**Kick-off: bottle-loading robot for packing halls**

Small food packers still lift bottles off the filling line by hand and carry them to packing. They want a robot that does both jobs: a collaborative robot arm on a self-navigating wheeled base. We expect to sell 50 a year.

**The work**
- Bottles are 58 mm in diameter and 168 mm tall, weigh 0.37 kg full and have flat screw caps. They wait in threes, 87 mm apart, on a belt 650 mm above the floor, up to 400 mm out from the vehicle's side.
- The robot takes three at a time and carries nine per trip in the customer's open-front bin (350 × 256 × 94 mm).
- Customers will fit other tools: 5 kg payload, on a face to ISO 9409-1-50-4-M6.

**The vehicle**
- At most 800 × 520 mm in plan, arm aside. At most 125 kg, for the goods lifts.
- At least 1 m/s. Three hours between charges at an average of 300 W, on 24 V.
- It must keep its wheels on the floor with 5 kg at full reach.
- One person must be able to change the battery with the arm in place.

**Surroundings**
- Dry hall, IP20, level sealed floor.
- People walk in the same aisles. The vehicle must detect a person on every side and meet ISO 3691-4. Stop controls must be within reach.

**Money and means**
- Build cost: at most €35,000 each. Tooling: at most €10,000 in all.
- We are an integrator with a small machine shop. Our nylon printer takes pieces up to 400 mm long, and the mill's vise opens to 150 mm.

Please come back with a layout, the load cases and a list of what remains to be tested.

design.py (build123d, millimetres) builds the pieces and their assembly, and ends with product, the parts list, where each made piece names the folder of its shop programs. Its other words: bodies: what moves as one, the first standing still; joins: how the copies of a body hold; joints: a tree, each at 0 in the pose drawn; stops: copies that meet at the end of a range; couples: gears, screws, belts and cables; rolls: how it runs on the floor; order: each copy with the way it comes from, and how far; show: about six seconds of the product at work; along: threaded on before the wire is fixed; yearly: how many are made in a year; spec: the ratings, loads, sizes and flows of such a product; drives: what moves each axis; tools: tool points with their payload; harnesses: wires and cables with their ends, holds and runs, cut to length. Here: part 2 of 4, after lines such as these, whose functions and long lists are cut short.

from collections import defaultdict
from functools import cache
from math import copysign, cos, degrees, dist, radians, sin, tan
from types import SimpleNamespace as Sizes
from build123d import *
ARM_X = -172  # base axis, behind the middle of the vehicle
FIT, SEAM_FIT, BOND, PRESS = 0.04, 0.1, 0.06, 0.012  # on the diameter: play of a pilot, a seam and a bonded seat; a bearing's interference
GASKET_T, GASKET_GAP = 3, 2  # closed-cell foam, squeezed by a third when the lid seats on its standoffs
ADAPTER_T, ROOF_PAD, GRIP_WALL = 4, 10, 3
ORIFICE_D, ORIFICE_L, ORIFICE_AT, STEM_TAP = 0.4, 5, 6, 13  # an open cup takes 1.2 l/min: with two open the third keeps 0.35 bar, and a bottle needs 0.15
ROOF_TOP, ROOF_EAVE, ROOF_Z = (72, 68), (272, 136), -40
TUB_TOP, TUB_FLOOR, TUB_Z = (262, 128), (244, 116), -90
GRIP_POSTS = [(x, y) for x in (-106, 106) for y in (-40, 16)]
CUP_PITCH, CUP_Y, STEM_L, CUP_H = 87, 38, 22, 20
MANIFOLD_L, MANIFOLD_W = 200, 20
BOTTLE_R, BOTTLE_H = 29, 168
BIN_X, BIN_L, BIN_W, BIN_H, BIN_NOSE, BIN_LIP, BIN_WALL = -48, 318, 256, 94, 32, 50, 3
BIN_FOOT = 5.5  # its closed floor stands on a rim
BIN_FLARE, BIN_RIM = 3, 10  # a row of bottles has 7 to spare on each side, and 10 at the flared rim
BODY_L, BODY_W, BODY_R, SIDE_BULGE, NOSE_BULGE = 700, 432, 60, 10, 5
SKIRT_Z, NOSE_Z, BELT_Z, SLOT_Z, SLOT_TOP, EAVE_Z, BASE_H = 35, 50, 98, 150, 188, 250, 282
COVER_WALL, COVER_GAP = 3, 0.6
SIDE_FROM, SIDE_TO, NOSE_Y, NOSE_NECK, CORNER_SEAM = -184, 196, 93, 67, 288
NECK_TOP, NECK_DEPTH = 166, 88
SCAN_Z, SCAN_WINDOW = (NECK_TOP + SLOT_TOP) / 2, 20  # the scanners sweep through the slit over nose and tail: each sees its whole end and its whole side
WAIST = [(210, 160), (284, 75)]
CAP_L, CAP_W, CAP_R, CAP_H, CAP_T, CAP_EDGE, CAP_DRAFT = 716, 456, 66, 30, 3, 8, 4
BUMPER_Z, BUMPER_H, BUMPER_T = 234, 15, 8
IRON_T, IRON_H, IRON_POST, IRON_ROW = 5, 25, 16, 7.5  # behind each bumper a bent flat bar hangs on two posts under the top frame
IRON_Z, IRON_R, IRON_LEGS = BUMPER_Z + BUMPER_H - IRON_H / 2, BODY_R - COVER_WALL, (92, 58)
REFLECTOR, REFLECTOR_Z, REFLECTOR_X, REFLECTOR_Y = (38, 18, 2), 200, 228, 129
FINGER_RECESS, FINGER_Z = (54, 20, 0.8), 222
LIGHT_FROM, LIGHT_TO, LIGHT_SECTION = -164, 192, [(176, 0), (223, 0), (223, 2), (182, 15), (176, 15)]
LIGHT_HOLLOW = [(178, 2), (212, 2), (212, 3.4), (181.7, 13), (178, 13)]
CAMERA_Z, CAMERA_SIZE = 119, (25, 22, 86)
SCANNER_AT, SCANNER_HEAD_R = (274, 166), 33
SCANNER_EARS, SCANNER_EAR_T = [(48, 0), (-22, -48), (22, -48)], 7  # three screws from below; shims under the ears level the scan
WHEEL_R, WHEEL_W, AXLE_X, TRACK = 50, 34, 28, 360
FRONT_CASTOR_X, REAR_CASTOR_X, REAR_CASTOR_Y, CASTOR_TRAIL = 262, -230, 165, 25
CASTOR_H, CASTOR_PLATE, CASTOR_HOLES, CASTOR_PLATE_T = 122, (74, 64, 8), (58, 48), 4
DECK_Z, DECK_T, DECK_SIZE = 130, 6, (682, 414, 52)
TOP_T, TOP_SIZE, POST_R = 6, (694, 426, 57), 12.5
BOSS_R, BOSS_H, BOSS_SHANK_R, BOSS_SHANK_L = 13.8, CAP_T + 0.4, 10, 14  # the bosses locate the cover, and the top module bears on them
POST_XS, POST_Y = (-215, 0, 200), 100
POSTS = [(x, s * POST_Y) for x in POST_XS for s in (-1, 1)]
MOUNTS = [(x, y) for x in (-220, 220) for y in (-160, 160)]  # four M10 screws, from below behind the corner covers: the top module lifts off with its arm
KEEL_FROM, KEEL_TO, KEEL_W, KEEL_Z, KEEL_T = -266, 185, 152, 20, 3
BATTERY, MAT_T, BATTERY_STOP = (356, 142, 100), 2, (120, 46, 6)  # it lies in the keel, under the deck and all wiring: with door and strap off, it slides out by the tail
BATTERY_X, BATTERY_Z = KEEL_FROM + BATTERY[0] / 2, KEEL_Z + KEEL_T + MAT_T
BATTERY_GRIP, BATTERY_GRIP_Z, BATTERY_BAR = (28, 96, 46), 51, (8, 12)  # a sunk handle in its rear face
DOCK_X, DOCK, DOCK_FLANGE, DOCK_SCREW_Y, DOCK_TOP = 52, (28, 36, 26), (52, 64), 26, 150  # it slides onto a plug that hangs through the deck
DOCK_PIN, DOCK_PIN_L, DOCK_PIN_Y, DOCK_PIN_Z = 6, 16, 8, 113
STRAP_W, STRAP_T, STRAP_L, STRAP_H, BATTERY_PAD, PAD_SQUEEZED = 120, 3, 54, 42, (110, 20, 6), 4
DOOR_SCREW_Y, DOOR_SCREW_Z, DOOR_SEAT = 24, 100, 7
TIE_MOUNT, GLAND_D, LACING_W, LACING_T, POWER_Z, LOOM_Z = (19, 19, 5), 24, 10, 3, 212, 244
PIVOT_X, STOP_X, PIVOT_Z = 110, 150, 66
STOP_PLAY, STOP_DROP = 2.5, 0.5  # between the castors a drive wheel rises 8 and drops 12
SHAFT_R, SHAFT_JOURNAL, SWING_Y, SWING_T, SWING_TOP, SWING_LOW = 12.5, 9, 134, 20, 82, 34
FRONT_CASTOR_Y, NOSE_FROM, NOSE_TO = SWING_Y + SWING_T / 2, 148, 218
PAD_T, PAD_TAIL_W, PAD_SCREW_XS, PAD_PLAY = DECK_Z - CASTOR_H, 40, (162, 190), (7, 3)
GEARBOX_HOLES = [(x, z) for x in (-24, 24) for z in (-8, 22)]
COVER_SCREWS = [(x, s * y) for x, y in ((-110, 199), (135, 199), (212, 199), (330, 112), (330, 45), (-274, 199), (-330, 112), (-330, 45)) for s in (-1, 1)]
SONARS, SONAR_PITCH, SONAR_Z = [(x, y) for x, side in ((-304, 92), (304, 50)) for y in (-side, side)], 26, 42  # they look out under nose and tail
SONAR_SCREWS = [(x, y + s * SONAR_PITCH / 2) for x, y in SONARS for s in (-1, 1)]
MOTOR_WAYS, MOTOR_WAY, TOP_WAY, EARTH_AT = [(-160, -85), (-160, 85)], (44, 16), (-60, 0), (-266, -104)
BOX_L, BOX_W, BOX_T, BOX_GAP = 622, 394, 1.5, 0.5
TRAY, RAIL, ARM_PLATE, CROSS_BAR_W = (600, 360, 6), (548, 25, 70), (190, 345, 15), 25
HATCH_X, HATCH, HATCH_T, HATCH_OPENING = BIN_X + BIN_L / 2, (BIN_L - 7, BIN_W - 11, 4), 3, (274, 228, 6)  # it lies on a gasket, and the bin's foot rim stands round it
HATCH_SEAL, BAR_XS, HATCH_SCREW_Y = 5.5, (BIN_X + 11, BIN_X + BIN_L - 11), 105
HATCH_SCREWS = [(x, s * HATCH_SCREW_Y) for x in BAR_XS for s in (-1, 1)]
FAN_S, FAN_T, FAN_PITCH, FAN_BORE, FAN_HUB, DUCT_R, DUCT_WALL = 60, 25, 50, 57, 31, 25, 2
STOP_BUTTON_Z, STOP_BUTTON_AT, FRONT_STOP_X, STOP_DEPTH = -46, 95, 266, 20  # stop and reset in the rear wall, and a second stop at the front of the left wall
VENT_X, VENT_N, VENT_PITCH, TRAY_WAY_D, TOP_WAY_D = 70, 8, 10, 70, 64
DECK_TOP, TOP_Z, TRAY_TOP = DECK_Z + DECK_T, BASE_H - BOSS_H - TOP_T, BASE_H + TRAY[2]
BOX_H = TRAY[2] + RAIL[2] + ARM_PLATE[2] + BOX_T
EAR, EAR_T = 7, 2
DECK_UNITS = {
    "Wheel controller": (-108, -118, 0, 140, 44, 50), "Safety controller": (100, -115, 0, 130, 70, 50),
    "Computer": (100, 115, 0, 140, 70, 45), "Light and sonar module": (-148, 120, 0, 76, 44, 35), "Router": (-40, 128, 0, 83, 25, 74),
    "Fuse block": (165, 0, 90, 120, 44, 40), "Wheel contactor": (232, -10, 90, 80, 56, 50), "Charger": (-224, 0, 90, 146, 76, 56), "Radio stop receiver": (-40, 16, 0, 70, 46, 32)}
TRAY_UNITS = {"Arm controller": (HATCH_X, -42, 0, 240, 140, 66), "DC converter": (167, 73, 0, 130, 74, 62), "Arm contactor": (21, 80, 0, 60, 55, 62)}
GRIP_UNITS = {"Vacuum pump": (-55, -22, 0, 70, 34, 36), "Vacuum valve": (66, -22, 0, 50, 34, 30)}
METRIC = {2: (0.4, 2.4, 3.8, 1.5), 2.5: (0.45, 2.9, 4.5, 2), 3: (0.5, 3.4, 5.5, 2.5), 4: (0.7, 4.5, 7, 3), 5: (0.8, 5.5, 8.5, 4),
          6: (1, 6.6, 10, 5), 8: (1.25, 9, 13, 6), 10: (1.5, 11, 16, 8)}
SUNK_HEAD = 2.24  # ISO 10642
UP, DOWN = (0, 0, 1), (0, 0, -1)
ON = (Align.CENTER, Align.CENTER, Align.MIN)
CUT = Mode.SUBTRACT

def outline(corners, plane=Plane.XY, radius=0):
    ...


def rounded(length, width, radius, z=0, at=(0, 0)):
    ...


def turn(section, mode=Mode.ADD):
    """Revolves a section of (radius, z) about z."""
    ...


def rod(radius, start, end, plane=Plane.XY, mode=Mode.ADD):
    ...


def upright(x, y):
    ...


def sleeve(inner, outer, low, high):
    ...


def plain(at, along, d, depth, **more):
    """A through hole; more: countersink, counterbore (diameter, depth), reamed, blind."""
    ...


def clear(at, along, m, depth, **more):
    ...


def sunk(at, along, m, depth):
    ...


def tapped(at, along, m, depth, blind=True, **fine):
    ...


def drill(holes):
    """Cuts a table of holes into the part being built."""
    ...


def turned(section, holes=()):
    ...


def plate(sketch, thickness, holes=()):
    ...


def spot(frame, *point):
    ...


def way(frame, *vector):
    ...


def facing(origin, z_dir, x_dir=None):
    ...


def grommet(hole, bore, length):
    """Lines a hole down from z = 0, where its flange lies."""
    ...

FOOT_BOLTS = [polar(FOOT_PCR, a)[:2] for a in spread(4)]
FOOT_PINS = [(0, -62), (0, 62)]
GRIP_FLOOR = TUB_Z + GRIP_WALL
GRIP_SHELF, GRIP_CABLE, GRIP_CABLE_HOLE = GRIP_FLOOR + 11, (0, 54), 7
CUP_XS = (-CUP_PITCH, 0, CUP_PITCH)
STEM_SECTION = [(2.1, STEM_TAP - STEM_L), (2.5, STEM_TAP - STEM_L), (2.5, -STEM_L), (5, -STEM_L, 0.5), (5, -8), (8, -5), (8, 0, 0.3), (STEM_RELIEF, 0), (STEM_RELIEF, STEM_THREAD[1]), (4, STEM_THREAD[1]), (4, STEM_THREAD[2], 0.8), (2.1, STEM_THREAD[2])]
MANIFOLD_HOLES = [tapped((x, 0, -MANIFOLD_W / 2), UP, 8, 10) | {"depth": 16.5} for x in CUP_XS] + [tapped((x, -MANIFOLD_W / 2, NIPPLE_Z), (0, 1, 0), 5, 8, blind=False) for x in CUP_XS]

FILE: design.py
def make_gripper_body():
    with BuildPart() as part:
        loft([rounded(*TUB_FLOOR, 8, TUB_Z), rounded(*TUB_TOP, 8, ROOF_Z)])
        loft([rounded(*(v - 2 * GRIP_WALL for v in TUB_FLOOR), 5, GRIP_FLOOR), rounded(*(v - 2 * GRIP_WALL for v in TUB_TOP), 5, ROOF_Z)], mode=CUT)
        for x, y in GRIP_POSTS:
            rod(7, GRIP_FLOOR, ROOF_Z - 12, upright(x, y))
        drill([clear((x, y, TUB_Z), UP, 4, ROOF_Z - 12 - TUB_Z, counterbore=(10, ROOF_Z - 16 - TUB_Z)) for x, y in GRIP_POSTS])
        drill([plain((x, CUP_Y, TUB_Z), UP, 8.6, GRIP_WALL) for x in CUP_XS])
        for x, y in ears(GRIP_UNITS):
            rod(5, GRIP_FLOOR, GRIP_SHELF, upright(x, y))
            rod(1.65, GRIP_FLOOR - 1, GRIP_SHELF, upright(x, y), CUT)
    return part.part


def make_vacuum_manifold():
    with BuildPart() as part:
        Box(MANIFOLD_L, MANIFOLD_W, MANIFOLD_W)
        drill(MANIFOLD_HOLES)
    return part.part


def make_cup_stem():
    return turned(STEM_SECTION)


def make_orifice_screw():
    return screw([(ORIFICE_D / 2, -ORIFICE_L), (2.5, -ORIFICE_L, 0.5), (2.5, 0, 0.3), (ORIFICE_D / 2, 0)], 2.5, 0)


def make_suction_cup():
    return turned([(1.25, 5), (2.5, 5), (2.5, 0), (5, 0), (5, -5), (9.5, -9), (5.5, -13), (10, -CUP_H), (8.8, -CUP_H), (4, -13), (7.5, -9), (1.25, -5)])


def make_hose_nipple():
    return turned([(1.25, -5), (2.5, -5), (2.5, 0), (4.5, 0), (4.5, 10), (1.25, 10)])


def make_bottle():
    neck, waist = BOTTLE_H - 17, BOTTLE_R - 0.6  # the label lies between two bumper rings
    with BuildPart() as part:
        with BuildSketch(Plane.XZ):
            with BuildLine():
                Polyline((BOTTLE_R, 116), (BOTTLE_R, 108), (waist, 107), (waist, 19), (BOTTLE_R, 18), (BOTTLE_R, 4))
                RadiusArc((BOTTLE_R, 4), (BOTTLE_R - 4, 0), 4)
                Polyline((BOTTLE_R - 4, 0), (0, 0), (0, BOTTLE_H - 2), (10, BOTTLE_H - 2), (10, neck), (12, neck))
                ThreePointArc((12, neck), (22, 134), (BOTTLE_R, 116))
            make_face()
        revolve(axis=Axis.Z)
    return part.part


def make_bottle_cap():
    neck, band = BOTTLE_H - 17, BOTTLE_H - 12  # its tamper band ends at a groove
    return turned([(0, BOTTLE_H - 2), (10, BOTTLE_H - 2), (10, neck), (13.5, neck), (13.5, band, 0.5), (11.5, band), (11.5, band + 1), (12.5, band + 1), (12, BOTTLE_H, 1), (0, BOTTLE_H)])


def make_bin():
    """Open-front storage bin, from its back wall along +x."""
    half, lip, t, floor = BIN_W / 2, BIN_L + BIN_NOSE, BIN_WALL, BIN_FOOT + BIN_WALL
    with BuildPart() as part:
        extrude(outline([(0, 0), (BIN_L, 0), (lip, 25), (lip, BIN_LIP), (BIN_L - 3, BIN_H), (0, BIN_H)], Plane.XZ), half - 2, both=True)
        for start, end in ((8, 38), (BIN_L - 58, BIN_L - 18)):  # stacking columns
            extrude(outline([(start, 0), (end, 0), (end, BIN_H), (start, BIN_H)], Plane.XZ), half + 2, both=True)
        extrude(outline([(-8, BIN_H - BIN_RIM), (BIN_L - 3, BIN_H - BIN_RIM), (BIN_L - 3, BIN_H), (-8, BIN_H)], Plane.XZ), half + 3, both=True)  # rim
        extrude(outline([(t, floor), (BIN_L + 6, floor), (lip - t, 27), (lip - t, BIN_H), (t, BIN_H)], Plane.XZ), half - 2 - t, both=True, mode=CUT)
        extrude(outline([(BIN_L - 55, floor), (BIN_L - 21, floor), (BIN_L - 21, BIN_H), (BIN_L - 55, BIN_H)], Plane.XZ), half - t, both=True, mode=CUT)
        extrude(outline(mirrored([(half - 2 - t, BIN_H - BIN_RIM), (half - 2 - t + BIN_FLARE, BIN_H)]), Plane.YZ.offset(t)), lip, dir=(1, 0, 0), mode=CUT)
        with Locations((lip + 2, 0, BIN_LIP - 2), (lip + 2, 0, 27)):  # label holder
            Box(4, BIN_W - 8, 4)
        with Locations(*[(lip + 2, y, 37) for y in (6 - half, -42, 42, half - 6)]):
            Box(4, 4, 20)
        loft([rounded(HATCH[0] + play, HATCH[1] + play, 2, z, (BIN_L / 2, 0)) for play, z in ((4, 0), (1, BIN_FOOT))], mode=CUT)
    return part.part


def ear_points(unit):
    x, y, angle, length, _, _ = unit
    return [spot(Pos(x, y) * Rot(0, 0, angle), s * (length / 2 + EAR), 0, 0)[:2] for s in (-1, 1)]


def ears(units):
    return [point for unit in units.values() for point in ear_points(unit)]


# ================================================================ base covers
def mirrored(half):
    """An outline from its half on the + side of the first coordinate."""
    return [*half, *[(-u, v) for u, v in reversed(half)]]


def side_bulges(t):
    """The raised middle of the left side, above and below the scan slot; t in from the skin."""
    y, out = BODY_W / 2 - t, BODY_W / 2 + SIDE_BULGE - t
    rear, front, top, low = SIDE_FROM + t, SIDE_TO - t, SLOT_Z - t, SKIRT_Z + t
    rows = [[(top, rear, front, -159 + t, 192 - t), (BELT_Z + t, rear, front, -148 + t, 189 - t), (70, -153 + t, 194 - t, -142 + t, 188 - t), (low, -140 + t, 192 - t, -134 + t, 186 - t)],
            [(EAVE_Z + 3 * t, rear, front, -178 + t, 193 - t), (SLOT_TOP + t, rear, front, -165 + t, 191 - t)]]  # z; root from, to; face from, to
    with BuildPart() as bulges:
        for table in rows:
            root, face = ([(r[k], r[0]) for r in table] + [(r[k + 1], r[0]) for r in reversed(table)] for k in (1, 3))
            loft([outline(root, Plane.XZ.offset(COVER_WALL - y)), outline(root, Plane.XZ.offset(-y)), outline(face, Plane.XZ.offset(-out))], ruled=True)
    return bulges.part


def nose(t):
    """The keeled middle of the front, which rises into the scan slot and leaves a slit above it."""
    x, out, y = BODY_L / 2 - t, BODY_L / 2 + NOSE_BULGE - t, NOSE_Y - 1 - 1.4 * t
    root = [(67 - t, NOSE_Z + t), (y, BELT_Z), (y, SLOT_Z), (NOSE_NECK - 0.4 * t, NECK_TOP - t)]
    face = [(30 - t, NOSE_Z + 14 + t), (32 - t, BELT_Z), (32 - t, SLOT_Z), (30 - t, NECK_TOP - t)]
    with BuildPart() as part:
        loft([outline(mirrored(root), Plane.YZ.offset(x - 24)), outline(mirrored(root), Plane.YZ.offset(x)), outline(mirrored(face), Plane.YZ.offset(out))], ruled=True)
        lean = (y - root[-1][0]) / (NECK_TOP - t - SLOT_Z)
        extrude(outline(mirrored([(y + 2 * t * lean, SLOT_Z - 2 * t), root[-1]]), Plane.YZ.offset(x)), NECK_DEPTH, dir=(-1, 0, 0))
        if not t:
            loft([outline(mirrored([(y, SLOT_TOP), (y, EAVE_Z)]), Plane.YZ.offset(x)), outline(mirrored([(72, SLOT_TOP), (45, EAVE_Z)]), Plane.YZ.offset(out))], ruled=True)
    return part.part


def hull(t):
    """All that the covers enclose; t in from the skin."""
    (x0, y0), (x1, y1) = WAIST
    quarter = [(x0 - 0.4 * t, y0 - t), (x1 - t, y1 - 0.4 * t)]
    side, front = side_bulges(t), nose(t)
    with BuildPart() as part:
        extrude(rounded(BODY_L - 2 * t, BODY_W - 2 * t, BODY_R - t, BELT_Z), SLOT_Z - BELT_Z - t)
        extrude(rounded(BODY_L - 2 * t, BODY_W - 2 * t, BODY_R - t, SLOT_TOP + t), EAVE_Z + 1 - SLOT_TOP)  # they slide out under the top cover's skirt
        extrude(outline(mirrored(quarter + [(x, -y) for x, y in reversed(quarter)]), Plane.XY.offset(SLOT_Z - t)), SLOT_TOP - SLOT_Z + 2 * t, dir=UP)
        for piece in (side, side.mirror(Plane.XZ), front, front.mirror(Plane.YZ)):
            add(piece)
    return part.part


REFLECTOR_PLACES = [place for sx in (1, -1) for sy in (-1, 1) for place in (
    facing((sx * REFLECTOR_X, sy * (BODY_W / 2 - 1), REFLECTOR_Z), (0, sy, 0), (1, 0, 0)), facing((sx * (BODY_L / 2 - 1), sy * REFLECTOR_Y, REFLECTOR_Z), (sx, 0, 0), (0, 1, 0)))]
NOSE_LAMP_PLACES = [facing((sx * (BODY_L / 2 - 27), sy * (NOSE_Y - 1 + NOSE_NECK) / 2, (SLOT_Z + NECK_TOP) / 2), (0, sy * (NECK_TOP - SLOT_Z), NOSE_Y - 1 - NOSE_NECK), (1, 0, 0))
                    for sx in (1, -1) for sy in (-1, 1)]
LIGHT_LEAD = (25, SLOT_Z + 8)  # x, z
NOSE_LAMP_PLUGS = [place * Pos(-copysign(18, place.position.X), 0, 0) for place in NOSE_LAMP_PLACES]  # at the inner end
REAR_PANEL_X, REAR_PANEL_Y, REAR_PANEL_Z, REAR_POCKET = -345, 36, 215, (110, 36)  # inlet and switches lie in a pocket, 5 inside the bumpers
REAR_PANEL = {"Charging inlet": -REAR_PANEL_Y, "Brake release switch": 0, "Power button": REAR_PANEL_Y}
CORNER_SCREWS = [Pos(0, 0, IRON_Z - IRON_ROW - REFLECTOR_Z) * p * Pos(0, 0, 1 - FINGER_RECESS[2]) for p in REFLECTOR_PLACES]  # under the bumpers
STRAP_X = KEEL_FROM - PAD_SQUEEZED - STRAP_L / 2
DOOR_SCREWS = [(STRAP_X - STRAP_L / 2 - DOOR_SEAT, s * DOOR_SCREW_Y, DOOR_SCREW_Z) for s in (-1, 1)]
BREAKER_X, BREAKER_Z, BREAKER, BREAKER_ROCKER, BREAKER_HOLES = 52, 218, (64, 38, 48), (32, 19, 6), (52.4, 19)  # the battery's switch, in the left side
BREAKER_PLACE = facing((BREAKER_X, BODY_W / 2 + SIDE_BULGE - COVER_WALL, BREAKER_Z), (0, 1, 0), (1, 0, 0))


@cache
def cover_shell():
    length, height, _ = REFLECTOR
    with BuildPart() as part:
        add(hull(0))
        add(hull(COVER_WALL), mode=CUT)
        for x, y in COVER_SCREWS:
            rod(5, DECK_TOP, SLOT_Z - 1, upright(x, y))
        with Locations(*[(x + copysign(12.5, x), y, DECK_TOP) for x, y in COVER_SCREWS if abs(y) < NOSE_Y]):  # ribs to the end walls
            Box(20, 6, SLOT_Z - 1 - DECK_TOP, align=ON)
        drill([plain((x, y, DECK_TOP), UP, 3.3, 11.5) for x, y in COVER_SCREWS])
        drill([plain((x, y, NOSE_Z), UP, 12, COVER_WALL) for x, y in COVER_SCREWS if abs(y) < NOSE_Y])  # for the driver
        with Locations(*REFLECTOR_PLACES):
            Box(length + 0.6, height + 0.6, 2, align=ON, mode=CUT)
        with Locations(*[Pos(0, 0, FINGER_Z - REFLECTOR_Z) * p * Pos(0, 0, 1 - FINGER_RECESS[2]) for p in REFLECTOR_PLACES]):  # finger recesses under the bumpers
            Box(*FINGER_RECESS[:2], 2, align=ON, mode=CUT)
        drill([plain(spot(p, 0, 0, 0), way(p, *DOWN), 4, COVER_WALL) for p in CORNER_SCREWS])
        with Locations(*[(sx * CORNER_SEAM, sy * BODY_W / 2, 0) for sx in (-1, 1) for sy in (-1, 1)]):
            Box(1, 1.6, BASE_H, align=ON, mode=CUT)
        with BuildSketch(Plane.XY.offset(SLOT_TOP)), PolarLocations(0, 2), Locations(SCANNER_AT):  # open inward, so that the corner slides off the scanner
            Circle(SCANNER_HEAD_R - 2)
            Rectangle(2 * SCANNER_HEAD_R - 4, SCANNER_HEAD_R + 2, align=(Align.CENTER, Align.MAX))
        extrude(amount=COVER_WALL, mode=CUT)
        drill([plain((LIGHT_LEAD[0], s * WAIST[0][1], LIGHT_LEAD[1]), (0, -s, 0), 10, COVER_WALL) for s in (-1, 1)]
              + [plain(spot(p, *UP), way(p, *DOWN), 10, 7) for p in NOSE_LAMP_PLUGS])
    return part.part


def wings(grow):
    """The waist and roof inside the scanners' heads, which belong to nose and tail."""
    (x, y), r, lift = SCANNER_AT, SCANNER_HEAD_R + 2, max(-grow, 0)
    with BuildPart() as part:
        with Locations(*[(u, v, SLOT_Z + lift) for u, v in corners((0, 0), 2 * x, y - r + NOSE_Y - 1)]):
            Box(2 * r + grow, y - r - NOSE_Y + 1 + grow, SLOT_TOP + COVER_WALL + 1 - SLOT_Z, align=ON)
    return part.part


def cover(x0, x1, y0, y1, z0=0, z1=BASE_H):
    with BuildPart() as share:
        with Locations(((x0 + x1) / 2, (y0 + y1) / 2, (z0 + z1) / 2)):
            Box(x1 - x0 - COVER_GAP, y1 - y0 - COVER_GAP, z1 - z0 - COVER_GAP)
        if y0 * y1 >= 0:
            add(wings(COVER_GAP), mode=CUT)
        elif z1 > SLOT_Z:
            add([wing for wing in wings(-COVER_GAP).solids() if x0 < wing.center().X < x1])
    with BuildPart() as part:
        add(cover_shell())
        add(share.part, mode=Mode.INTERSECT)
    return part.part


def make_right_side_cover():
    return cover(SIDE_FROM, SIDE_TO, -BODY_W, 0)


def make_left_side_cover():
    with BuildPart() as part:
        add(cover(SIDE_FROM, SIDE_TO, 0, BODY_W))
        with Locations(BREAKER_PLACE):
            Box(BREAKER_ROCKER[0] + 1, BREAKER_ROCKER[1] + 1, COVER_WALL, align=ON, mode=CUT)
        drill([clear(spot(BREAKER_PLACE, x, y, 0), way(BREAKER_PLACE, *UP), 3, COVER_WALL) for x, y in corners((0, 0), *BREAKER_HOLES)])
    return part.part


# The corners part from sides and ends at the creases, to fit the printer
def make_front_right_cover():
    return cover(SIDE_TO, BODY_L, -BODY_W, -NOSE_Y)


def make_front_left_cover():
    return cover(SIDE_TO, BODY_L, NOSE_Y, BODY_W)


def make_rear_right_cover():
    return cover(-BODY_L, SIDE_FROM, -BODY_W, -NOSE_Y)


def make_rear_left_cover():
    return cover(-BODY_L, SIDE_FROM, NOSE_Y, BODY_W)


def make_nose_cover():
    with BuildPart() as part:
        add(cover(0, BODY_L, -NOSE_Y, NOSE_Y))
        with BuildSketch(Plane.YZ.offset(BODY_L / 2 - 6)):
            with Locations((0, CAMERA_Z)):
                SlotOverall(CAMERA_SIZE[2] + 2, CAMERA_SIZE[1] + 2, rotation=90)
        extrude(amount=20, mode=CUT)
    return part.part


def make_tail_cover():
    panel = Plane((REAR_PANEL_X, 0, REAR_PANEL_Z), x_dir=(0, 1, 0), z_dir=(-1, 0, 0))
    with BuildPart() as part:
        add(cover(-BODY_L, 0, -NOSE_Y, NOSE_Y, z0=DECK_Z))
        with BuildSketch(panel.offset(-COVER_WALL)):
            RectangleRounded(*(v + 2 * COVER_WALL for v in REAR_POCKET), 9)
        extrude(amount=BODY_L / 2 + REAR_PANEL_X + 1)
        with BuildSketch(panel):
            RectangleRounded(*REAR_POCKET, 6)
        extrude(amount=20, mode=CUT)
        drill([plain((REAR_PANEL_X, y, REAR_PANEL_Z), (1, 0, 0), 22.4, COVER_WALL) for y in REAR_PANEL.values()])
    return part.part


def make_battery_door():
    """The foot of the tail, screwed to the battery's strap"""
    skin = -BODY_L / 2 - NOSE_BULGE
    with BuildPart() as part:
        add(cover(-BODY_L, 0, -NOSE_Y, NOSE_Y, z1=DECK_Z))
        for x, y, z in DOOR_SCREWS:
            rod(6.5, skin + 1, x + DOOR_SEAT, Plane((0, y, z), z_dir=(1, 0, 0)))
        drill([clear((skin, y, z), (1, 0, 0), 4, x + DOOR_SEAT - skin, counterbore=(9, x - skin)) for x, y, z in DOOR_SCREWS])
    return part.part


def cap_body(inset, skirt=0):
    """The top cover's form, down from z = 0."""
    depth, lean = CAP_H + skirt, tan(radians(CAP_DRAFT))
    with BuildPart() as body:
        loft([rounded(CAP_L - 2 * t, CAP_W - 2 * t, CAP_R - t, z) for z, t in ((-depth, inset - skirt * lean), (-inset, inset + (CAP_H - inset) * lean))], ruled=True)
        fillet(body.faces().sort_by(Axis.Z)[-1].edges(), CAP_EDGE - inset)
    return body.part


CAP_HOLES = [plain((x, y, 0), DOWN, 28, CAP_T) for x, y in MOUNTS] + [plain((*TOP_WAY, 0), DOWN, TOP_WAY_D, CAP_T)]
CAP_GROOVE = (CAP_R - 12, 2, 1, 30)  # corner seams: radius, width, depth, run-on
CAP_SEAM, CAP_SLOT, CAP_SLOT_Y = (326, 190, 20), (28, 6), 100  # end seams: x, half length, return; each has two shallow slots


def cap_groove(sx, sy):
    """Start, two ends of the arc, and end of a corner seam."""
    r, _, _, run = CAP_GROOVE
    x, y = CAP_L / 2 - CAP_R, CAP_W / 2 - CAP_R
    return [(sx * u, sy * v) for u, v in ((x + r, y - run), (x + r, y), (x, y + r), (x - run, y + r))]


def cap_seam(sx):
    x, y, back = CAP_SEAM
    return [(sx * u, v) for u, v in ((x - back, -y), (x, -y), (x, y), (x - back, y))]


def make_top_cover():
    radius, width, depth, _ = CAP_GROOVE
    with BuildPart() as part:
        add(cap_body(0))
        add(cap_body(CAP_T), mode=CUT)
        drill(CAP_HOLES)
        for sx in (-1, 1):
            for sy in (-1, 1):
                a, b, c, d = cap_groove(sx, sy)
                with BuildSketch():
                    with BuildLine(mode=Mode.PRIVATE) as path:
                        Line(a, b)
                        RadiusArc(b, c, -sx * sy * radius)
                        Line(c, d)
                    SlotArc(path.wire(), width)
                extrude(amount=depth, dir=DOWN, mode=CUT)
            with BuildSketch():
                for a, b in zip(cap_seam(sx), cap_seam(sx)[1:]):
                    SlotCenterPoint(((a[0] + b[0]) / 2, (a[1] + b[1]) / 2), b, width)
                with Locations(*[(sx * CAP_SEAM[0], sy * CAP_SLOT_Y) for sy in (-1, 1)]):
                    SlotOverall(*CAP_SLOT, rotation=90)
            extrude(amount=depth, dir=DOWN, mode=CUT)
    return part.part


def bumper(side_length):
    """Wraps a corner whose centre is the origin: side_length back along y = +, and on to the nose along x = +."""
    with BuildPart() as part:
        with BuildSketch() as sketch:
            with Locations((BODY_R - 200, BODY_R - 200)):
                RectangleRounded(400 + 2 * BUMPER_T, 400 + 2 * BUMPER_T, BODY_R + BUMPER_T)
                RectangleRounded(400, 400, BODY_R, mode=CUT)
            with Locations((-side_length, NOSE_Y + 2 + BODY_R - BODY_W / 2)):
                Rectangle(300, 300, align=Align.MIN, mode=Mode.INTERSECT)
        extrude(amount=BUMPER_H)
    return part.part


def make_front_bumper():
    return bumper(BODY_L / 2 - BODY_R - SIDE_TO - 2)


def make_rear_bumper():
    return bumper(BODY_L / 2 - BODY_R + SIDE_FROM - 2)


def make_reflector():
    return plate(rounded(*REFLECTOR[:2], 2), REFLECTOR[2])


def make_light_diffuser():
    with BuildPart() as part:
        extrude(outline(LIGHT_SECTION, Plane.YZ), (LIGHT_TO - LIGHT_FROM) / 2, both=True)
        extrude(outline(LIGHT_HOLLOW, Plane.YZ), (LIGHT_TO - LIGHT_FROM) / 2, both=True, mode=CUT)
    return part.part


def make_led_strip():
    with BuildPart() as part:
        with Locations((0, LIGHT_SECTION[0][0] - 1, 8)):
            Box(LIGHT_TO - LIGHT_FROM - 6, 2, 10)
    return part.part


def make_nose_lamp():
    return plate(rounded(50, 24, 3), 2)


# ================================================================ chassis
def corners(at, length, width):
    return [(at[0] + sx * length / 2, at[1] + sy * width / 2) for sx in (-1, 1) for sy in (-1, 1)]


FRONT_CASTORS, REAR_CASTORS = ([(x, s * y) for s in (-1, 1)] for x, y in ((FRONT_CASTOR_X, FRONT_CASTOR_Y), (REAR_CASTOR_X, REAR_CASTOR_Y)))

SCANNERS = [(s * SCANNER_AT[0], s * SCANNER_AT[1]) for s in (1, -1)]
SCANNER_SCREWS = [(s * (SCANNER_AT[0] + x), s * (SCANNER_AT[1] + y)) for s in (1, -1) for x, y in SCANNER_EARS]
STRAP_SCREWS, DOCK_SCREWS = [(STRAP_X, s * STRAP_W / 6) for s in (-1, 1)], [(DOCK_X, s * DOCK_SCREW_Y) for s in (-1, 1)]
CAMERA_BACK = BODY_L / 2 + NOSE_BULGE + 1 - CAMERA_SIZE[0]
BRACKET_T, BRACKET_W, BRACKET_LEG, BRACKET_H, BRACKET_HOLES = 2, 30, 32, 26, (10, 20)
BRACKET_SCREWS = [(CAMERA_BACK - 22, s * 8) for s in (-1, 1)]
DECK_HOLES = ([tapped((x, y, DECK_T), DOWN, 6, DECK_T, blind=False) for at in REAR_CASTORS for x, y in corners(at, *CASTOR_HOLES)]
              + [sunk((x, y, DECK_T), DOWN, 4, DECK_T) for x, y in SONAR_SCREWS]
              + [tapped((x, y, DECK_T), DOWN, 6, DECK_T, blind=False) for x, y in STRAP_SCREWS]
              + [tapped((x, y, DECK_T), DOWN, 4, DECK_T, blind=False) for x, y in ears(DECK_UNITS) + DOCK_SCREWS + BRACKET_SCREWS + [EARTH_AT]])


def pierce(points, diameter):
    with Locations(*points):
        Circle(diameter / 2, mode=CUT)


def pad_outline(dx=0, dy=0):
    """A castor pad, x as on the vehicle; with play added, its window in the deck."""
    length, width, _ = CASTOR_PLATE
    neck, front = FRONT_CASTOR_X - length / 2 - dx, FRONT_CASTOR_X + length / 2 + dx
    half = [(NOSE_FROM - dx, PAD_TAIL_W / 2 + dy), (neck - 10, PAD_TAIL_W / 2 + dy), (neck, width / 2 + dy), (front, width / 2 + dy)]
    return outline([(x, -y) for x, y in half] + half[::-1], radius=6)


def deck_blank():
    window = pad_outline(*PAD_PLAY)
    with BuildSketch() as sketch:
        RectangleRounded(*DECK_SIZE)
        with Locations((DOCK_X - DOCK_PIN_L / 2, 0)):
            RectangleRounded(DOCK[0] + DOCK_PIN_L + 2, DOCK[1] + 2, 3, mode=CUT)
        with Locations((CAMERA_BACK + 19, 0)):
            RectangleRounded(40, CAMERA_SIZE[1] + 8, 3, mode=CUT)
        with Locations(*[(0, y) for _, y in FRONT_CASTORS]):
            add(window, mode=CUT)
        pierce(POSTS, 9)
        pierce(COVER_SCREWS, 5)
        with Locations(*SONARS):
            SlotOverall(18, 9, mode=CUT)
        with Locations(*MOTOR_WAYS):
            SlotOverall(*MOTOR_WAY, mode=CUT)
    return sketch.sketch


def make_deck():
    return plate(deck_blank(), DECK_T, DECK_HOLES)


TOP_HOLES = [sunk((x, y, TOP_T), DOWN, 8, TOP_T) for x, y in POSTS] + [tapped((x, y, TOP_T), DOWN, 6, TOP_T, blind=False) for x, y in SCANNER_SCREWS]


def top_frame_blank():
    with BuildSketch() as sketch:
        RectangleRounded(*TOP_SIZE)
        with Locations((-108, 0), (100, 0)):
            RectangleRounded(160, 290, 20, mode=CUT)
        pierce(MOUNTS, 2 * BOSS_SHANK_R + 0.3)
    return sketch.sketch


def make_top_frame():
    return plate(top_frame_blank(), TOP_T, TOP_HOLES)


MOUNT_SECTION = [(5.5, -BOSS_SHANK_L, 0.5), (BOSS_SHANK_R, -BOSS_SHANK_L, 0.5), (BOSS_SHANK_R, 0), (BOSS_R, 0), (BOSS_R, BOSS_H, 0.3), (5.5, BOSS_H)]
POST_L = TOP_Z - DECK_TOP
POST_SECTION = [(0, 0), (POST_R, 0, 0.5), (POST_R, POST_L, 0.5), (0, POST_L)]
POST_HOLES = [tapped((0, 0, 0), UP, 8, 18), tapped((0, 0, POST_L), DOWN, 8, 18)] + [tapped((0, POST_R, z - DECK_TOP), (0, -1, 0), 4, 11) for z in (POWER_Z, LOOM_Z)]


def make_mounting_boss():
    return turned(MOUNT_SECTION)


def make_frame_post():
    return turned(POST_SECTION, POST_HOLES)


# An iron lies round its corner's centre, as the bumper does, with its middle on z = 0.
IRON_SEATS = [((IRON_POST / 2 - IRON_LEGS[0], IRON_R, 0), (0, -1, 0)), ((IRON_R, IRON_POST / 2 - IRON_LEGS[1], 0), (-1, 0, 0))]
IRON_HOLES = ([sunk(at, along, 5, IRON_T) for at, along in IRON_SEATS]
              + [tapped((*at, s * IRON_ROW), along, 3, IRON_T, blind=False) for s in (-1, 1)
                 for at, along in (((REFLECTOR_X + BODY_R - BODY_L / 2, IRON_R), (0, -1, 0)), ((IRON_R, REFLECTOR_Y + BODY_R - BODY_W / 2), (-1, 0, 0)))])
IRON_POST_L = TOP_Z - IRON_Z + IRON_H / 2
IRON_POST_HOLES = [tapped((IRON_POST / 2, 0, IRON_H / 2), (-1, 0, 0), 5, IRON_POST, blind=False)]


def make_bumper_iron():
    r = IRON_R - IRON_T / 2
    with BuildPart() as part:
        with BuildSketch():
            with BuildLine(mode=Mode.PRIVATE) as middle:
                FilletPolyline((-IRON_LEGS[0], r), (r, r), (r, -IRON_LEGS[1]), radius=r)
            trace(middle.edges(), IRON_T)
        extrude(amount=IRON_H / 2, both=True)
        drill(IRON_HOLES)
    return part.part


def make_bumper_post():
    return bar((IRON_POST, IRON_POST, IRON_POST_L), IRON_POST_HOLES)


def make_lacing_bar():
    with BuildSketch() as sketch:
        with Locations(((POST_XS[0] + POST_XS[-1]) / 2, 0)):
            SlotCenterToCenter(POST_XS[-1] - POST_XS[0] + 4, LACING_W)
        pierce([(x, 0) for x in POST_XS], METRIC[4][1])
    return plate(sketch.sketch, LACING_T)


def folded(line, thickness, plane):
    """The section of a sheet that is bent along its middle line, at an inside radius of one thickness."""
    with BuildSketch(plane) as sketch:
        with BuildLine(mode=Mode.PRIVATE) as middle:
            FilletPolyline(*line, radius=1.5 * thickness)
        trace(middle.edges(), thickness)
    return sketch.sketch


def make_keel():
    half, floor = (KEEL_W - KEEL_T) / 2, KEEL_Z + KEEL_T / 2
    with BuildPart() as part:
        extrude(folded([(-half, DECK_Z), (-half, floor), (half, floor), (half, DECK_Z)], KEEL_T, Plane.YZ.offset(KEEL_FROM)), KEEL_TO - KEEL_FROM, dir=(1, 0, 0))
        drill([plain((x, -KEEL_W / 2, PIVOT_Z), (0, 1, 0), 2 * SHAFT_R + 0.4, KEEL_W) for x in (PIVOT_X, STOP_X)])
    return part.part


SHAFT_END = SWING_Y + SWING_T + 0.3
SHAFT_SECTION = [(r, s * z, *c) for s in (-1, 1) for r, z, *c in
                 [(0, SHAFT_END), (SHAFT_JOURNAL - BOND / 2, SHAFT_END, 0.5), (SHAFT_JOURNAL - BOND / 2, SWING_Y - 0.3), (SHAFT_R, SWING_Y - 0.3, 0.3)][::-s]]
SHAFT_HOLES = [tapped((0, 0, s * SHAFT_END), (0, 0, -s), 6, 12) for s in (-1, 1)]
# The swing arm lies flat: x as on the vehicle, y its height.
SWING_OUTLINE = [(AXLE_X - 36, SWING_LOW), (AXLE_X + 36, SWING_LOW), (PIVOT_X - 16, 47), (STOP_X + 17, 47), (NOSE_TO, CASTOR_H), (NOSE_FROM, CASTOR_H),
                 (PIVOT_X - 14, SWING_TOP), (AXLE_X - 36, SWING_TOP)]
SWING_CORNER = 10
SWING_HOLES = ([plain((PIVOT_X, PIVOT_Z, SWING_T), DOWN, 2 * SHAFT_JOURNAL + 2, SWING_T, reamed=True), plain((STOP_X, PIVOT_Z - STOP_DROP, SWING_T), DOWN, 2 * (SHAFT_JOURNAL + STOP_PLAY), SWING_T),
                plain((AXLE_X, WHEEL_R, SWING_T), DOWN, 21, SWING_T)]
               + [clear((AXLE_X + x, WHEEL_R + z, SWING_T), DOWN, 6, SWING_T) for x, z in GEARBOX_HOLES] + [tapped((x, CASTOR_H, SWING_T / 2), (0, -1, 0), 8, 19) for x in PAD_SCREW_XS])
PAD_HOLES = ([sunk((x, 0, PAD_T), DOWN, 8, PAD_T) for x in PAD_SCREW_XS]
             + [tapped((x, y, PAD_T), DOWN, 6, PAD_T, blind=False) for x, y in corners((FRONT_CASTOR_X, 0), *CASTOR_HOLES)])


def make_cross_shaft():
    return turned(SHAFT_SECTION, SHAFT_HOLES)


def make_swing_arm():
    return plate(outline(SWING_OUTLINE, radius=SWING_CORNER), SWING_T, SWING_HOLES)


def make_pivot_bush():
    free = SHAFT_JOURNAL + 1 + FIT / 2  # sold oversize: it takes its size from the reamed bore
    return turned([(SHAFT_JOURNAL, 0), (free, 0, 0.3), (free, SWING_T, 0.3), (SHAFT_JOURNAL, SWING_T)])


def make_castor_pad():
    return plate(pad_outline(), PAD_T, PAD_HOLES)


def make_castor_spacer():
    length, width, radius = CASTOR_PLATE
    with BuildSketch() as sketch:
        RectangleRounded(length + PAD_T, width + PAD_T, radius)
        pierce(corners((0, 0), *CASTOR_HOLES), 8)
    return plate(sketch.sketch, PAD_T)


STRAP_HOLES = [tapped((-STRAP_L / 2, y, z - DECK_Z), (1, 0, 0), 4, STRAP_T, blind=False) for _, y, z in DOOR_SCREWS]


def make_battery_strap():
    """A channel under the deck: one leg holds the battery, the other carries the door."""
    half = (STRAP_L - STRAP_T) / 2
    with BuildPart() as part:
        extrude(folded(mirrored([(half, -STRAP_H), (half, -STRAP_T / 2)]), STRAP_T, Plane.XZ), STRAP_W / 2, both=True)
        drill([clear((0, y, 0), DOWN, 6, STRAP_T) for _, y in STRAP_SCREWS] + STRAP_HOLES)
    return part.part


def make_battery_pad():
    return plate(rounded(*BATTERY_PAD[:2], 3), BATTERY_PAD[2])


def make_battery_stop():
    return plate(rounded(*BATTERY_STOP[:2], 3), BATTERY_STOP[2])


def make_camera_bracket():
    t = BRACKET_T
    with BuildPart() as part:
        extrude(folded([(-BRACKET_LEG, t / 2), (-t / 2, t / 2), (-t / 2, BRACKET_H)], t, Plane.XZ), BRACKET_W / 2, both=True)
        drill([clear((x - CAMERA_BACK, y, 0), UP, 4, t) for x, y in BRACKET_SCREWS] + [clear((-t, 0, z), (1, 0, 0), 3, t) for z in BRACKET_HOLES])
    return part.part


# ---------------------------------------------------------------- bought running gear and sensors
# A wheel drive has its shaft along +z from its mounting face, and y up; hand: +1 or -1, the side that the motor lies on.
WHEEL_SEAT = TRACK / 2 - WHEEL_W / 2 - SWING_Y
GEARBOX_THREADS = [tapped((x, y, 0), DOWN, 6, 13, blind=False) for x, y in GEARBOX_HOLES]
AXLE_THREADS = [tapped((0, 0, WHEEL_SEAT + 23), DOWN, 6, 14, blind=False)]
MOTOR_END = (135, 28, -27)


def make_wheel_gearmotor(hand):
    with BuildPart() as part:
        extrude(rounded(68, 76, 8, -52, (0, 21)), 52)
        rod(25, 30, MOTOR_END[0] - 25, Plane((0, *MOTOR_END[1:]), z_dir=(hand, 0, 0)))
        rod(22, 30, MOTOR_END[0], Plane((0, *MOTOR_END[1:]), z_dir=(hand, 0, 0)))  # brake and encoder
        rod(9.05, -30, 0, mode=CUT)
        drill(GEARBOX_THREADS)
    return part.part


def make_wheel_axle():
    with BuildPart() as part:
        turn([(0, -29.8), (9, -29.8), (9, WHEEL_SEAT), (7.5 - FIT / 2, WHEEL_SEAT), (7.5 - FIT / 2, WHEEL_SEAT + 23, 0.5), (0, WHEEL_SEAT + 23)])
        with Locations((0, 7, WHEEL_SEAT + 2)):
            Box(5, 5, 18, align=ON)  # DIN 6885 key
        drill(AXLE_THREADS)
    return part.part


def make_drive_wheel():
    with BuildPart() as part:
        turn([(7.5, 0, 0.5), (WHEEL_R, 0, 3), (WHEEL_R, WHEEL_W, 3), (40, WHEEL_W), (37, 24), (7.5, 24)])
        with Locations((0, 7.3, 0)):
            Box(5.04, 5, WHEEL_W, align=ON, mode=CUT)
    return part.part


def make_castor_plate():
    with BuildPart() as part:
        extrude(rounded(*CASTOR_PLATE, CASTOR_H - CASTOR_PLATE_T), CASTOR_PLATE_T)
        rod(24, CASTOR_H - 9, CASTOR_H - CASTOR_PLATE_T)
        rod(6, CASTOR_H - 17, CASTOR_H - 9)
        drill([clear((x, y, CASTOR_H), DOWN, 6, CASTOR_PLATE_T) for x, y in corners((0, 0), *CASTOR_HOLES)])
    return part.part


def make_castor_fork():
    top, axle = CASTOR_H - 9.2, Plane((-CASTOR_TRAIL, 0, WHEEL_R), z_dir=(0, 1, 0))
    with BuildPart() as part:
        extrude(outline([(-CASTOR_TRAIL - 10, 42), (-CASTOR_TRAIL + 8, 42), (5, 62), (24, 62), (24, top - 4), (-22, top - 4), (-CASTOR_TRAIL - 10, 58)], Plane.XZ, 4), 17, both=True)
        extrude(outline([(13, 30), (47, 30), (47, 70), (13, 70)], Plane.XZ, 4), 19, both=True)  # toe guard
        rod(WHEEL_R + 3, -13, 13, axle, CUT)
        rod(29, top - 8, top)
        rod(6.05, top - 8, top, mode=CUT)
        rod(5, -17, 17, axle)
        for s in (-1, 1):
            with BuildSketch(axle.offset(s * 17)):  # head and nut of the axle
                RegularPolygon(6.5, 6, major_radius=False)
            extrude(amount=s * 3)
            with BuildSketch(Plane.XZ.offset(s * 17)), Locations((-8, 68)):  # a bead in each cheek
                SlotOverall(32, 6)
            extrude(amount=-s * 2, mode=CUT)
    return part.part


def make_castor_wheel():
    half = [(5.05, 12.7), (12, 12.7), (14, 11.5), (42, 11.5), (43, 12.5), (WHEEL_R, 12.5, 3)]
    return turned(half + [(r, -z, *c) for r, z, *c in reversed(half)])


CAMERA_THREADS = [tapped((0, 0, DECK_TOP + z), (1, 0, 0), 3, 7, blind=False) for z in BRACKET_HOLES]
SONAR_THREADS = [tapped((0, s * SONAR_PITCH / 2, DECK_Z), DOWN, 4, 12, blind=False) for s in (-1, 1)]
BREAKER_THREADS = [tapped((x, y, 0), DOWN, 3, 6.5, blind=False) for x, y in corners((0, 0), *BREAKER_HOLES)]


def make_laser_scanner():
    """Hangs head down, its window in the scan slot. With corner cover and iron off, it drops 22 and leaves sideways."""
    with BuildPart() as part:
        extrude(rounded(80, 80, 20, SLOT_TOP + 8), TOP_Z - SLOT_TOP - 8)
        with BuildSketch(Plane.XY.offset(TOP_Z - SCANNER_EAR_T)):
            for x, y in SCANNER_EARS:
                SlotCenterPoint((x / 2, y / 2), (x, y), 16)
        extrude(amount=SCANNER_EAR_T)
        turn([(0, SLOT_Z + 9), (SCANNER_HEAD_R, SLOT_Z + 9, 2), (SCANNER_HEAD_R, SCAN_Z - SCAN_WINDOW / 2), (SCANNER_HEAD_R - 5, SCAN_Z + SCAN_WINDOW / 2),
              (SCANNER_HEAD_R - 5, SLOT_TOP + 8), (0, SLOT_TOP + 8)])
        drill([clear((x, y, TOP_Z), DOWN, 6, SCANNER_EAR_T) for x, y in SCANNER_EARS])
    return part.part


def make_depth_camera():
    depth, width, height = CAMERA_SIZE
    with BuildPart() as part:
        with BuildSketch(Plane.YZ), Locations((0, CAMERA_Z)):
            SlotOverall(height, width, rotation=90)
        extrude(amount=depth)
        add(make_camera_window(), mode=CUT)
        drill(CAMERA_THREADS)
    return part.part


def make_camera_window():
    depth, width, height = CAMERA_SIZE
    with BuildPart() as part:
        with BuildSketch(Plane.YZ.offset(depth - 1)), Locations((0, CAMERA_Z)):
            SlotOverall(height - 8, width - 8, rotation=90)
        extrude(amount=1)
    return part.part


def make_ultrasonic_sensor():
    with BuildPart() as part:
        extrude(rounded(22, SONAR_PITCH + 9, 3, SONAR_Z - 8), DECK_Z - SONAR_Z + 8)
        rod(7, 0, 14, Plane((0, 0, SONAR_Z), z_dir=(1, 0, 0)))
        drill(SONAR_THREADS)
    return part.part


def make_battery_mat():
    return plate(rounded(BATTERY[0], KEEL_W - 4 * KEEL_T - 2, 6), MAT_T)


def make_battery():
    (length, width, height), rear, face = BATTERY, -BATTERY[0] / 2, DOCK_X - DOCK[0] / 2 - 1 - BATTERY_X
    with BuildPart() as part:
        extrude(rounded(length, width, 6), height)
        for size, mode in ((BATTERY_GRIP, CUT), ((*BATTERY_BAR, BATTERY_GRIP[2]), Mode.ADD)):
            with Locations((rear + size[0] / 2, 0, BATTERY_GRIP_Z)):
                Box(*size, mode=mode)
        with Locations((face + length / 2, 0, DECK_Z - DOCK[2] - 2 - BATTERY_Z)):  # the way for the dock
            Box(length, DOCK[1] + 6, height, align=ON, mode=CUT)
        drill([plain((face, s * DOCK_PIN_Y, DOCK_PIN_Z - BATTERY_Z), (-1, 0, 0), DOCK_PIN, DOCK_PIN_L + 1, countersink=DOCK_PIN + 4) for s in (-1, 1)])
    return part.part


def make_battery_dock():
    length, width, drop = DOCK
    with BuildPart() as part:
        extrude(rounded(length, width, 3, DECK_Z - drop), DOCK_TOP - DECK_Z + drop)
        extrude(rounded(*DOCK_FLANGE, 4, DECK_TOP, (-DOCK_PIN_L / 2, 0)), EAR_T)
        for s in (-1, 1):
            rod(DOCK_PIN / 2, 0, length / 2 + DOCK_PIN_L, Plane((0, s * DOCK_PIN_Y, DOCK_PIN_Z), z_dir=(-1, 0, 0)))
        drill([clear((0, y, DECK_TOP), UP, 4, EAR_T) for _, y in DOCK_SCREWS])
    return part.part


def make_unit(unit):
    """A cased unit on two screw ears."""
    length, width, height = unit[3:]
    with BuildPart() as part:
        extrude(rounded(length, width, 3), height)
        chamfer(part.faces().sort_by(Axis.Z)[-1].edges(), 1)
        extrude(rounded(length + 4 * EAR - 2, 14, 3), EAR_T)
        drill([clear((s * (length / 2 + EAR), 0, 0), UP, 4, EAR_T) for s in (-1, 1)])
    return part.part


def make_main_breaker():
    """Lies behind a panel, its face on z = 0."""
    (length, width, depth), (along, across, deep) = BREAKER, BREAKER_ROCKER
    with BuildPart() as part:
        extrude(rounded(length, width, 2, -depth), depth)
        with Locations((0, 0, -deep)):
            Box(along + 0.2, across + 0.2, deep, align=ON, mode=CUT)
        rod(1.5, -width / 2, width / 2, Plane((0, 0, -deep / 2), z_dir=(0, 1, 0)))  # the rocker's pivot
        drill(BREAKER_THREADS)
    return part.part


def make_breaker_rocker():
    along, across, deep = BREAKER_ROCKER
    with BuildPart() as part:
        extrude(outline([(-along / 2, -deep), (along / 2, -deep), (along / 2, COVER_WALL + 3), (0, COVER_WALL), (-along / 2, COVER_WALL)], Plane.XZ), across / 2, both=True)
        rod(1.52, -across / 2, across / 2, Plane((0, 0, -deep / 2), z_dir=(0, 1, 0)), CUT)
    return part.part


def make_tie_mount():
    length, width, height = TIE_MOUNT
    with BuildPart() as part:
        extrude(rounded(length, width, 2), 1.5)
        Box(9, 6, height, align=ON)
        with Locations((0, 0, 1.5)):
            Box(5, 6, 2, align=ON, mode=CUT)
    return part.part


def make_slot_grommet():
    length, width = MOTOR_WAY
    with BuildPart() as part:
        for grow, depth, mode in ((3, 1.5, Mode.ADD), (0, -DECK_T, Mode.ADD), (-3, DECK_T, CUT)):
            with BuildSketch():
                SlotOverall(length + grow, width + grow)
            extrude(amount=depth, both=mode == CUT, mode=mode)
    return part.part


def make_cable_gland():
    r, height = GLAND_D / 2, ARM_PLATE[2]
    return turned([(2, 0, 1.5), (r, 0, 1), (r, height), (r + 3, height), (r + 3, height + 2, 0.5), (2, height + 2, 1.5)])


def make_panel_head(radius, height, panel):
    """The front part of a 22 mm panel unit; the panel's face is z = 0."""
    return turned([(0, -panel - 10), (11, -panel - 10), (11, 0), (14.5, 0), (14.5, height / 2), (radius, height / 2 + 1), (radius, height, 2), (0, height)])


def make_panel_block(depth=32):
    """Its nut and contacts, behind the panel."""
    return turned([(11, 0), (15, 0), (15, -depth, 2), (0, -depth), (0, -11), (11, -11)])


# ================================================================ top module
PLATE_SCREWS = [(ARM_X + x, s * MOUNTS[1][1]) for x in (-78, 0, 78) for s in (-1, 1)]
BAR_SCREWS = [(x, s * MOUNTS[1][1]) for x in BAR_XS for s in (-1, 1)]
TRAY_HOLES = [tapped((x, y, TRAY[2]), DOWN, 4, TRAY[2], blind=False) for x, y in ears(TRAY_UNITS)]
RAIL_HOLES = [tapped((x, 0, RAIL[2]), DOWN, 8, 18) for x, _ in (PLATE_SCREWS + BAR_SCREWS)[::2]]
RAIL_MOUNTS = [tapped((x, 0, 0), UP, 10, 25) for x, _ in MOUNTS[::2]]
FAN_SCREWS = corners((0, 0), FAN_PITCH, FAN_PITCH)
FAN_HOLES = [tapped((VENT_X + x, -RAIL[1] / 2, RAIL[2] / 2 + z), (0, 1, 0), 4, 7) for x, z in FAN_SCREWS]
DUCT_L = BOX_W / 2 - BOX_T - 1 - MOUNTS[1][1] + RAIL[1] / 2
ARM_PLATE_HOLES = ([clear((x - ARM_X, y, ARM_PLATE[2]), DOWN, 8, ARM_PLATE[2], counterbore=(15, 9)) for x, y in PLATE_SCREWS]
                   + [tapped((x, y, ARM_PLATE[2]), DOWN, 8, ARM_PLATE[2], blind=False) for x, y in FOOT_BOLTS]
                   + [plain((x, y, ARM_PLATE[2]), DOWN, 8, ARM_PLATE[2], reamed=True) for x, y in FOOT_PINS] + [plain((0, 0, ARM_PLATE[2]), DOWN, GLAND_D, ARM_PLATE[2])])
CROSS_BAR_HOLES = ([clear((0, y, ARM_PLATE[2]), DOWN, 8, ARM_PLATE[2], counterbore=(15, 9)) for _, y in BAR_SCREWS[:2]]
                   + [tapped((0, s * HATCH_SCREW_Y, ARM_PLATE[2]), DOWN, 4, ARM_PLATE[2], blind=False) for s in (-1, 1)])
HATCH_HOLES = [sunk((x - HATCH_X, y, HATCH_T), DOWN, 4, HATCH_T) for x, y in HATCH_SCREWS]
BOX_TOP_HOLES = ([(ARM_X + x, y, 9) for x, y in FOOT_BOLTS + FOOT_PINS] + [(ARM_X, 0, 60)] + [(x, y, 5) for x, y in HATCH_SCREWS])
VENTS = [VENT_X + (k - (VENT_N - 1) / 2) * VENT_PITCH for k in range(VENT_N)] + [-250 + k * VENT_PITCH for k in range(VENT_N)]
VENT = (50, 4)


def tray_blank():
    with BuildSketch() as sketch:
        RectangleRounded(*TRAY[:2], 10)
        pierce(MOUNTS, 11)
        pierce([TOP_WAY], TRAY_WAY_D)
    return sketch.sketch


def make_equipment_tray():
    return plate(tray_blank(), TRAY[2], TRAY_HOLES)


def make_tray_grommet():
    return grommet(TRAY_WAY_D, TOP_WAY_D, TRAY[2])


def bar(size, holes):
    with BuildPart() as part:
        Box(*size, align=ON)
        drill(holes)
    return part.part


def make_subframe_rail():
    return bar(RAIL, RAIL_HOLES + RAIL_MOUNTS + FAN_HOLES + [plain((VENT_X, -RAIL[1] / 2, RAIL[2] / 2), (0, 1, 0), 2 * DUCT_R + 0.3, RAIL[1])])


def make_air_duct():
    return turned(sleeve(DUCT_R - DUCT_WALL, DUCT_R, -DUCT_L, 0))


def make_fan_frame():
    """Blows toward -z."""
    with BuildPart() as part:
        extrude(rounded(FAN_S, FAN_S, 4), FAN_T)
        rod(FAN_BORE / 2, 0, FAN_T, mode=CUT)
        rod(FAN_HUB / 2, 0, 3)
        rod(4, 3, 18)
        with PolarLocations((FAN_HUB + FAN_BORE) / 4, 3):
            Box((FAN_BORE - FAN_HUB) / 2 + 2, 4, 3, align=ON)
        drill([plain((x, y, 0), UP, 4.3, FAN_T) for x, y in FAN_SCREWS])
    return part.part


def make_fan_rotor():
    with BuildPart() as part:
        turn([(4.05, 3.3), (FAN_HUB / 2, 3.3), (FAN_HUB / 2, FAN_T - 0.5, 1), (0, FAN_T - 0.5), (0, 18.1), (4.05, 18.1)])
        with PolarLocations(FAN_HUB / 2 + 4, 7), Locations(Pos(0, 0, 14) * Rot(55, 0, 0)):
            Box(15, 15, 1)
    return part.part


def make_arm_plate():
    return bar(ARM_PLATE, ARM_PLATE_HOLES)


def make_cross_bar():
    return bar((CROSS_BAR_W, *ARM_PLATE[1:]), CROSS_BAR_HOLES)


def make_enclosure():
    """A folded lid, its top face on z = 0; the long walls close the corners."""
    t, bend = BOX_T, 2 * BOX_T
    with BuildPart() as part:
        for plane, across, along in ((Plane.YZ, BOX_W, BOX_L), (Plane.XZ, BOX_L, BOX_W)):
            half = (across - t) / 2
            extrude(folded([(-half, -BOX_H), (-half, -t / 2), (half, -t / 2), (half, -BOX_H)], t, plane), along / 2 - bend, both=True)
        with Locations(*[(0, s * (BOX_W - t) / 2, -BOX_H) for s in (-1, 1)]):
            Box(BOX_L, t, BOX_H - bend, align=ON)
        with Locations(*[(s * (BOX_L - t) / 2, 0, -BOX_H) for s in (-1, 1)]):
            Box(t, BOX_W - 2 * (t + BOX_GAP), BOX_H - bend, align=ON)
        drill([plain((x, y, 0), DOWN, d, t) for x, y, d in BOX_TOP_HOLES]
              + [plain((-BOX_L / 2, s * STOP_BUTTON_AT, STOP_BUTTON_Z), (1, 0, 0), 22.4, t) for s in (-1, 1)]
              + [plain((FRONT_STOP_X, BOX_W / 2, STOP_BUTTON_Z), (0, -1, 0), 22.4, t)])
        with BuildSketch(Plane.XZ.offset(-BOX_W / 2)), Locations(*[(x, STOP_BUTTON_Z) for x in VENTS]):
            SlotOverall(*VENT, rotation=90)
        extrude(amount=t, mode=CUT)
        extrude(rounded(*HATCH_OPENING, -t, (HATCH_X, 0)), t, mode=CUT)
    return part.part


def make_service_hatch():
    return plate(rounded(*HATCH), HATCH_T, HATCH_HOLES)


def make_hatch_gasket():
    length, width, radius = HATCH_OPENING
    with BuildSketch() as sketch:
        for grow, mode in ((0.5 + HATCH_SEAL, Mode.ADD), (0.5, CUT)):
            RectangleRounded(length + 2 * grow, width + 2 * grow, radius + grow, mode=mode)
    return plate(sketch.sketch, GASKET_T)


# ================================================================ standard parts
def screw(section, key, top):
    with BuildPart() as part:
        turn(section)
        with BuildSketch(Plane.XY.offset(top)):
            RegularPolygon(key / 2, 6, major_radius=False)
        extrude(amount=-0.6 * key, mode=CUT)
    return part.part


def make_cap_screw(m, length):
    pitch, _, head, key = METRIC[m]
    return screw([(0, -length), (m / 2, -length, 0.7 * pitch), (m / 2, 0), (head / 2, 0), (head / 2, m, 0.1 * m), (0, m)], key, m)


def make_sunk_screw(m, length):
    head = SUNK_HEAD * m
    return screw([(0, -length), (m / 2, -length, 0.6 * METRIC[m][0]), (m / 2, (m - head) / 2), (head / 2, 0), (0, 0)], 0.63 * m, 0)


def make_tapping_screw(length):
    return screw([(0, -length), (2.1, -length, 1), (2.1, 0), (4, 0), (4, 3.1, 1), (0, 3.1)], 2.5, 3.1)


def make_dowel(d, length):
    return turned([(0, 0), (d / 2, 0, 0.5), (d / 2, length, 0.5), (0, length)])


def make_hatch_spacer():
    return turned(sleeve(2.15, 4, 0, GASKET_GAP))


def make_large_washer():
    return turned(sleeve(3.2, 15, 0, 2))


# ================================================================ layout: places, bodies, joints and order of assembly
PLACES, BODIES = defaultdict(list), defaultdict(list, frame=[])
JOINS, JOINTS, COUPLES, DRIVES, STOPS, ORDER = [], [], [], [], [], []
HERE, TIE_MOUNTS = Location(), {}


def put(name, place=HERE, body="frame"):
    PLACES[name].append(place)
    BODIES[body].append(f"{name}-{len(PLACES[name])}")
    return BODIES[body][-1]


def step(steps, copies, side, travel=60):
    steps.append({"put": [copies] if isinstance(copies, str) else list(copies), "from": side, "travel": travel})
    return copies


def group(name, first, steps=ORDER):
    steps.append({"group": name, "steps": [{"put": [first] if isinstance(first, str) else list(first)}]})
    return steps[-1]["steps"]


def join(a, b, how):
    JOINS.append([a, b, how])
    return a


def fasten(steps, name, frame, seats, head, body="frame"):
    """Screws whose heads look one way."""
    return step(steps, [put(name, frame * facing(at, head), body) for at in seats], way(frame, *head), 40)


def hinge(name, on, moves, frame, **more):
    JOINTS.append({"name": name, "type": "hinge", "on": on, "moves": moves, "at": spot(frame, 0, 0, 0), "axis": way(frame, *UP), **more})


def mount_units(steps, units, frame, screw_name, body="frame"):
    for name, unit in units.items():
        step(steps, put(name, frame * Pos(*unit[:2]) * Rot(0, 0, unit[2]), body), UP, 120)
    fasten(steps, screw_name, frame, [(x, y, EAR_T) for x, y in ears(units)], UP, body)


def panel_unit(steps, name, place, panel):
    step(steps, put(name, place), way(place, *UP))
    step(steps, put(name + " block", place * Pos(0, 0, -panel)), way(place, *DOWN), 20)


def tie_mounts(on, z, places):
    """places: x, y and turn, by name."""
    TIE_MOUNTS.update({name: Pos(x, y, z) * Rot(0, 0, angle) for name, (x, y, angle) in places.items()})
    step(ORDER, [join(put("Tie mount", TIE_MOUNTS[name]), on, "glue") for name in places], UP)


def at_height(points, z):
    return [(x, y, z) for x, y in points]


# ---------------------------------------------------------------- chassis
ORDER.append({"put": [put("Deck", Pos(0, 0, DECK_Z))]})
step(ORDER, join(put("Battery stop", facing((KEEL_FROM + BATTERY[0], 0, DECK_Z - BATTERY_STOP[1] / 2), (1, 0, 0), (0, 1, 0))), "Deck-1", "weld"), DOWN)
step(ORDER, join(put("Keel"), "Deck-1", "weld"), DOWN)  # MIG fillet welds
for x in (PIVOT_X, STOP_X):
    step(ORDER, join(put("Cross shaft", facing((x, 0, PIVOT_Z), (0, 1, 0))), "Keel-1", "weld"), (0, 1, 0), 250)
step(ORDER, [put("Frame post", Pos(x, y, DECK_TOP) * Rot(0, 0, 180 * (y > 0))) for x, y in POSTS], UP)
fasten(ORDER, "Cap screw M8x20", HERE, at_height(POSTS, DECK_Z), DOWN)
ROLLING = []
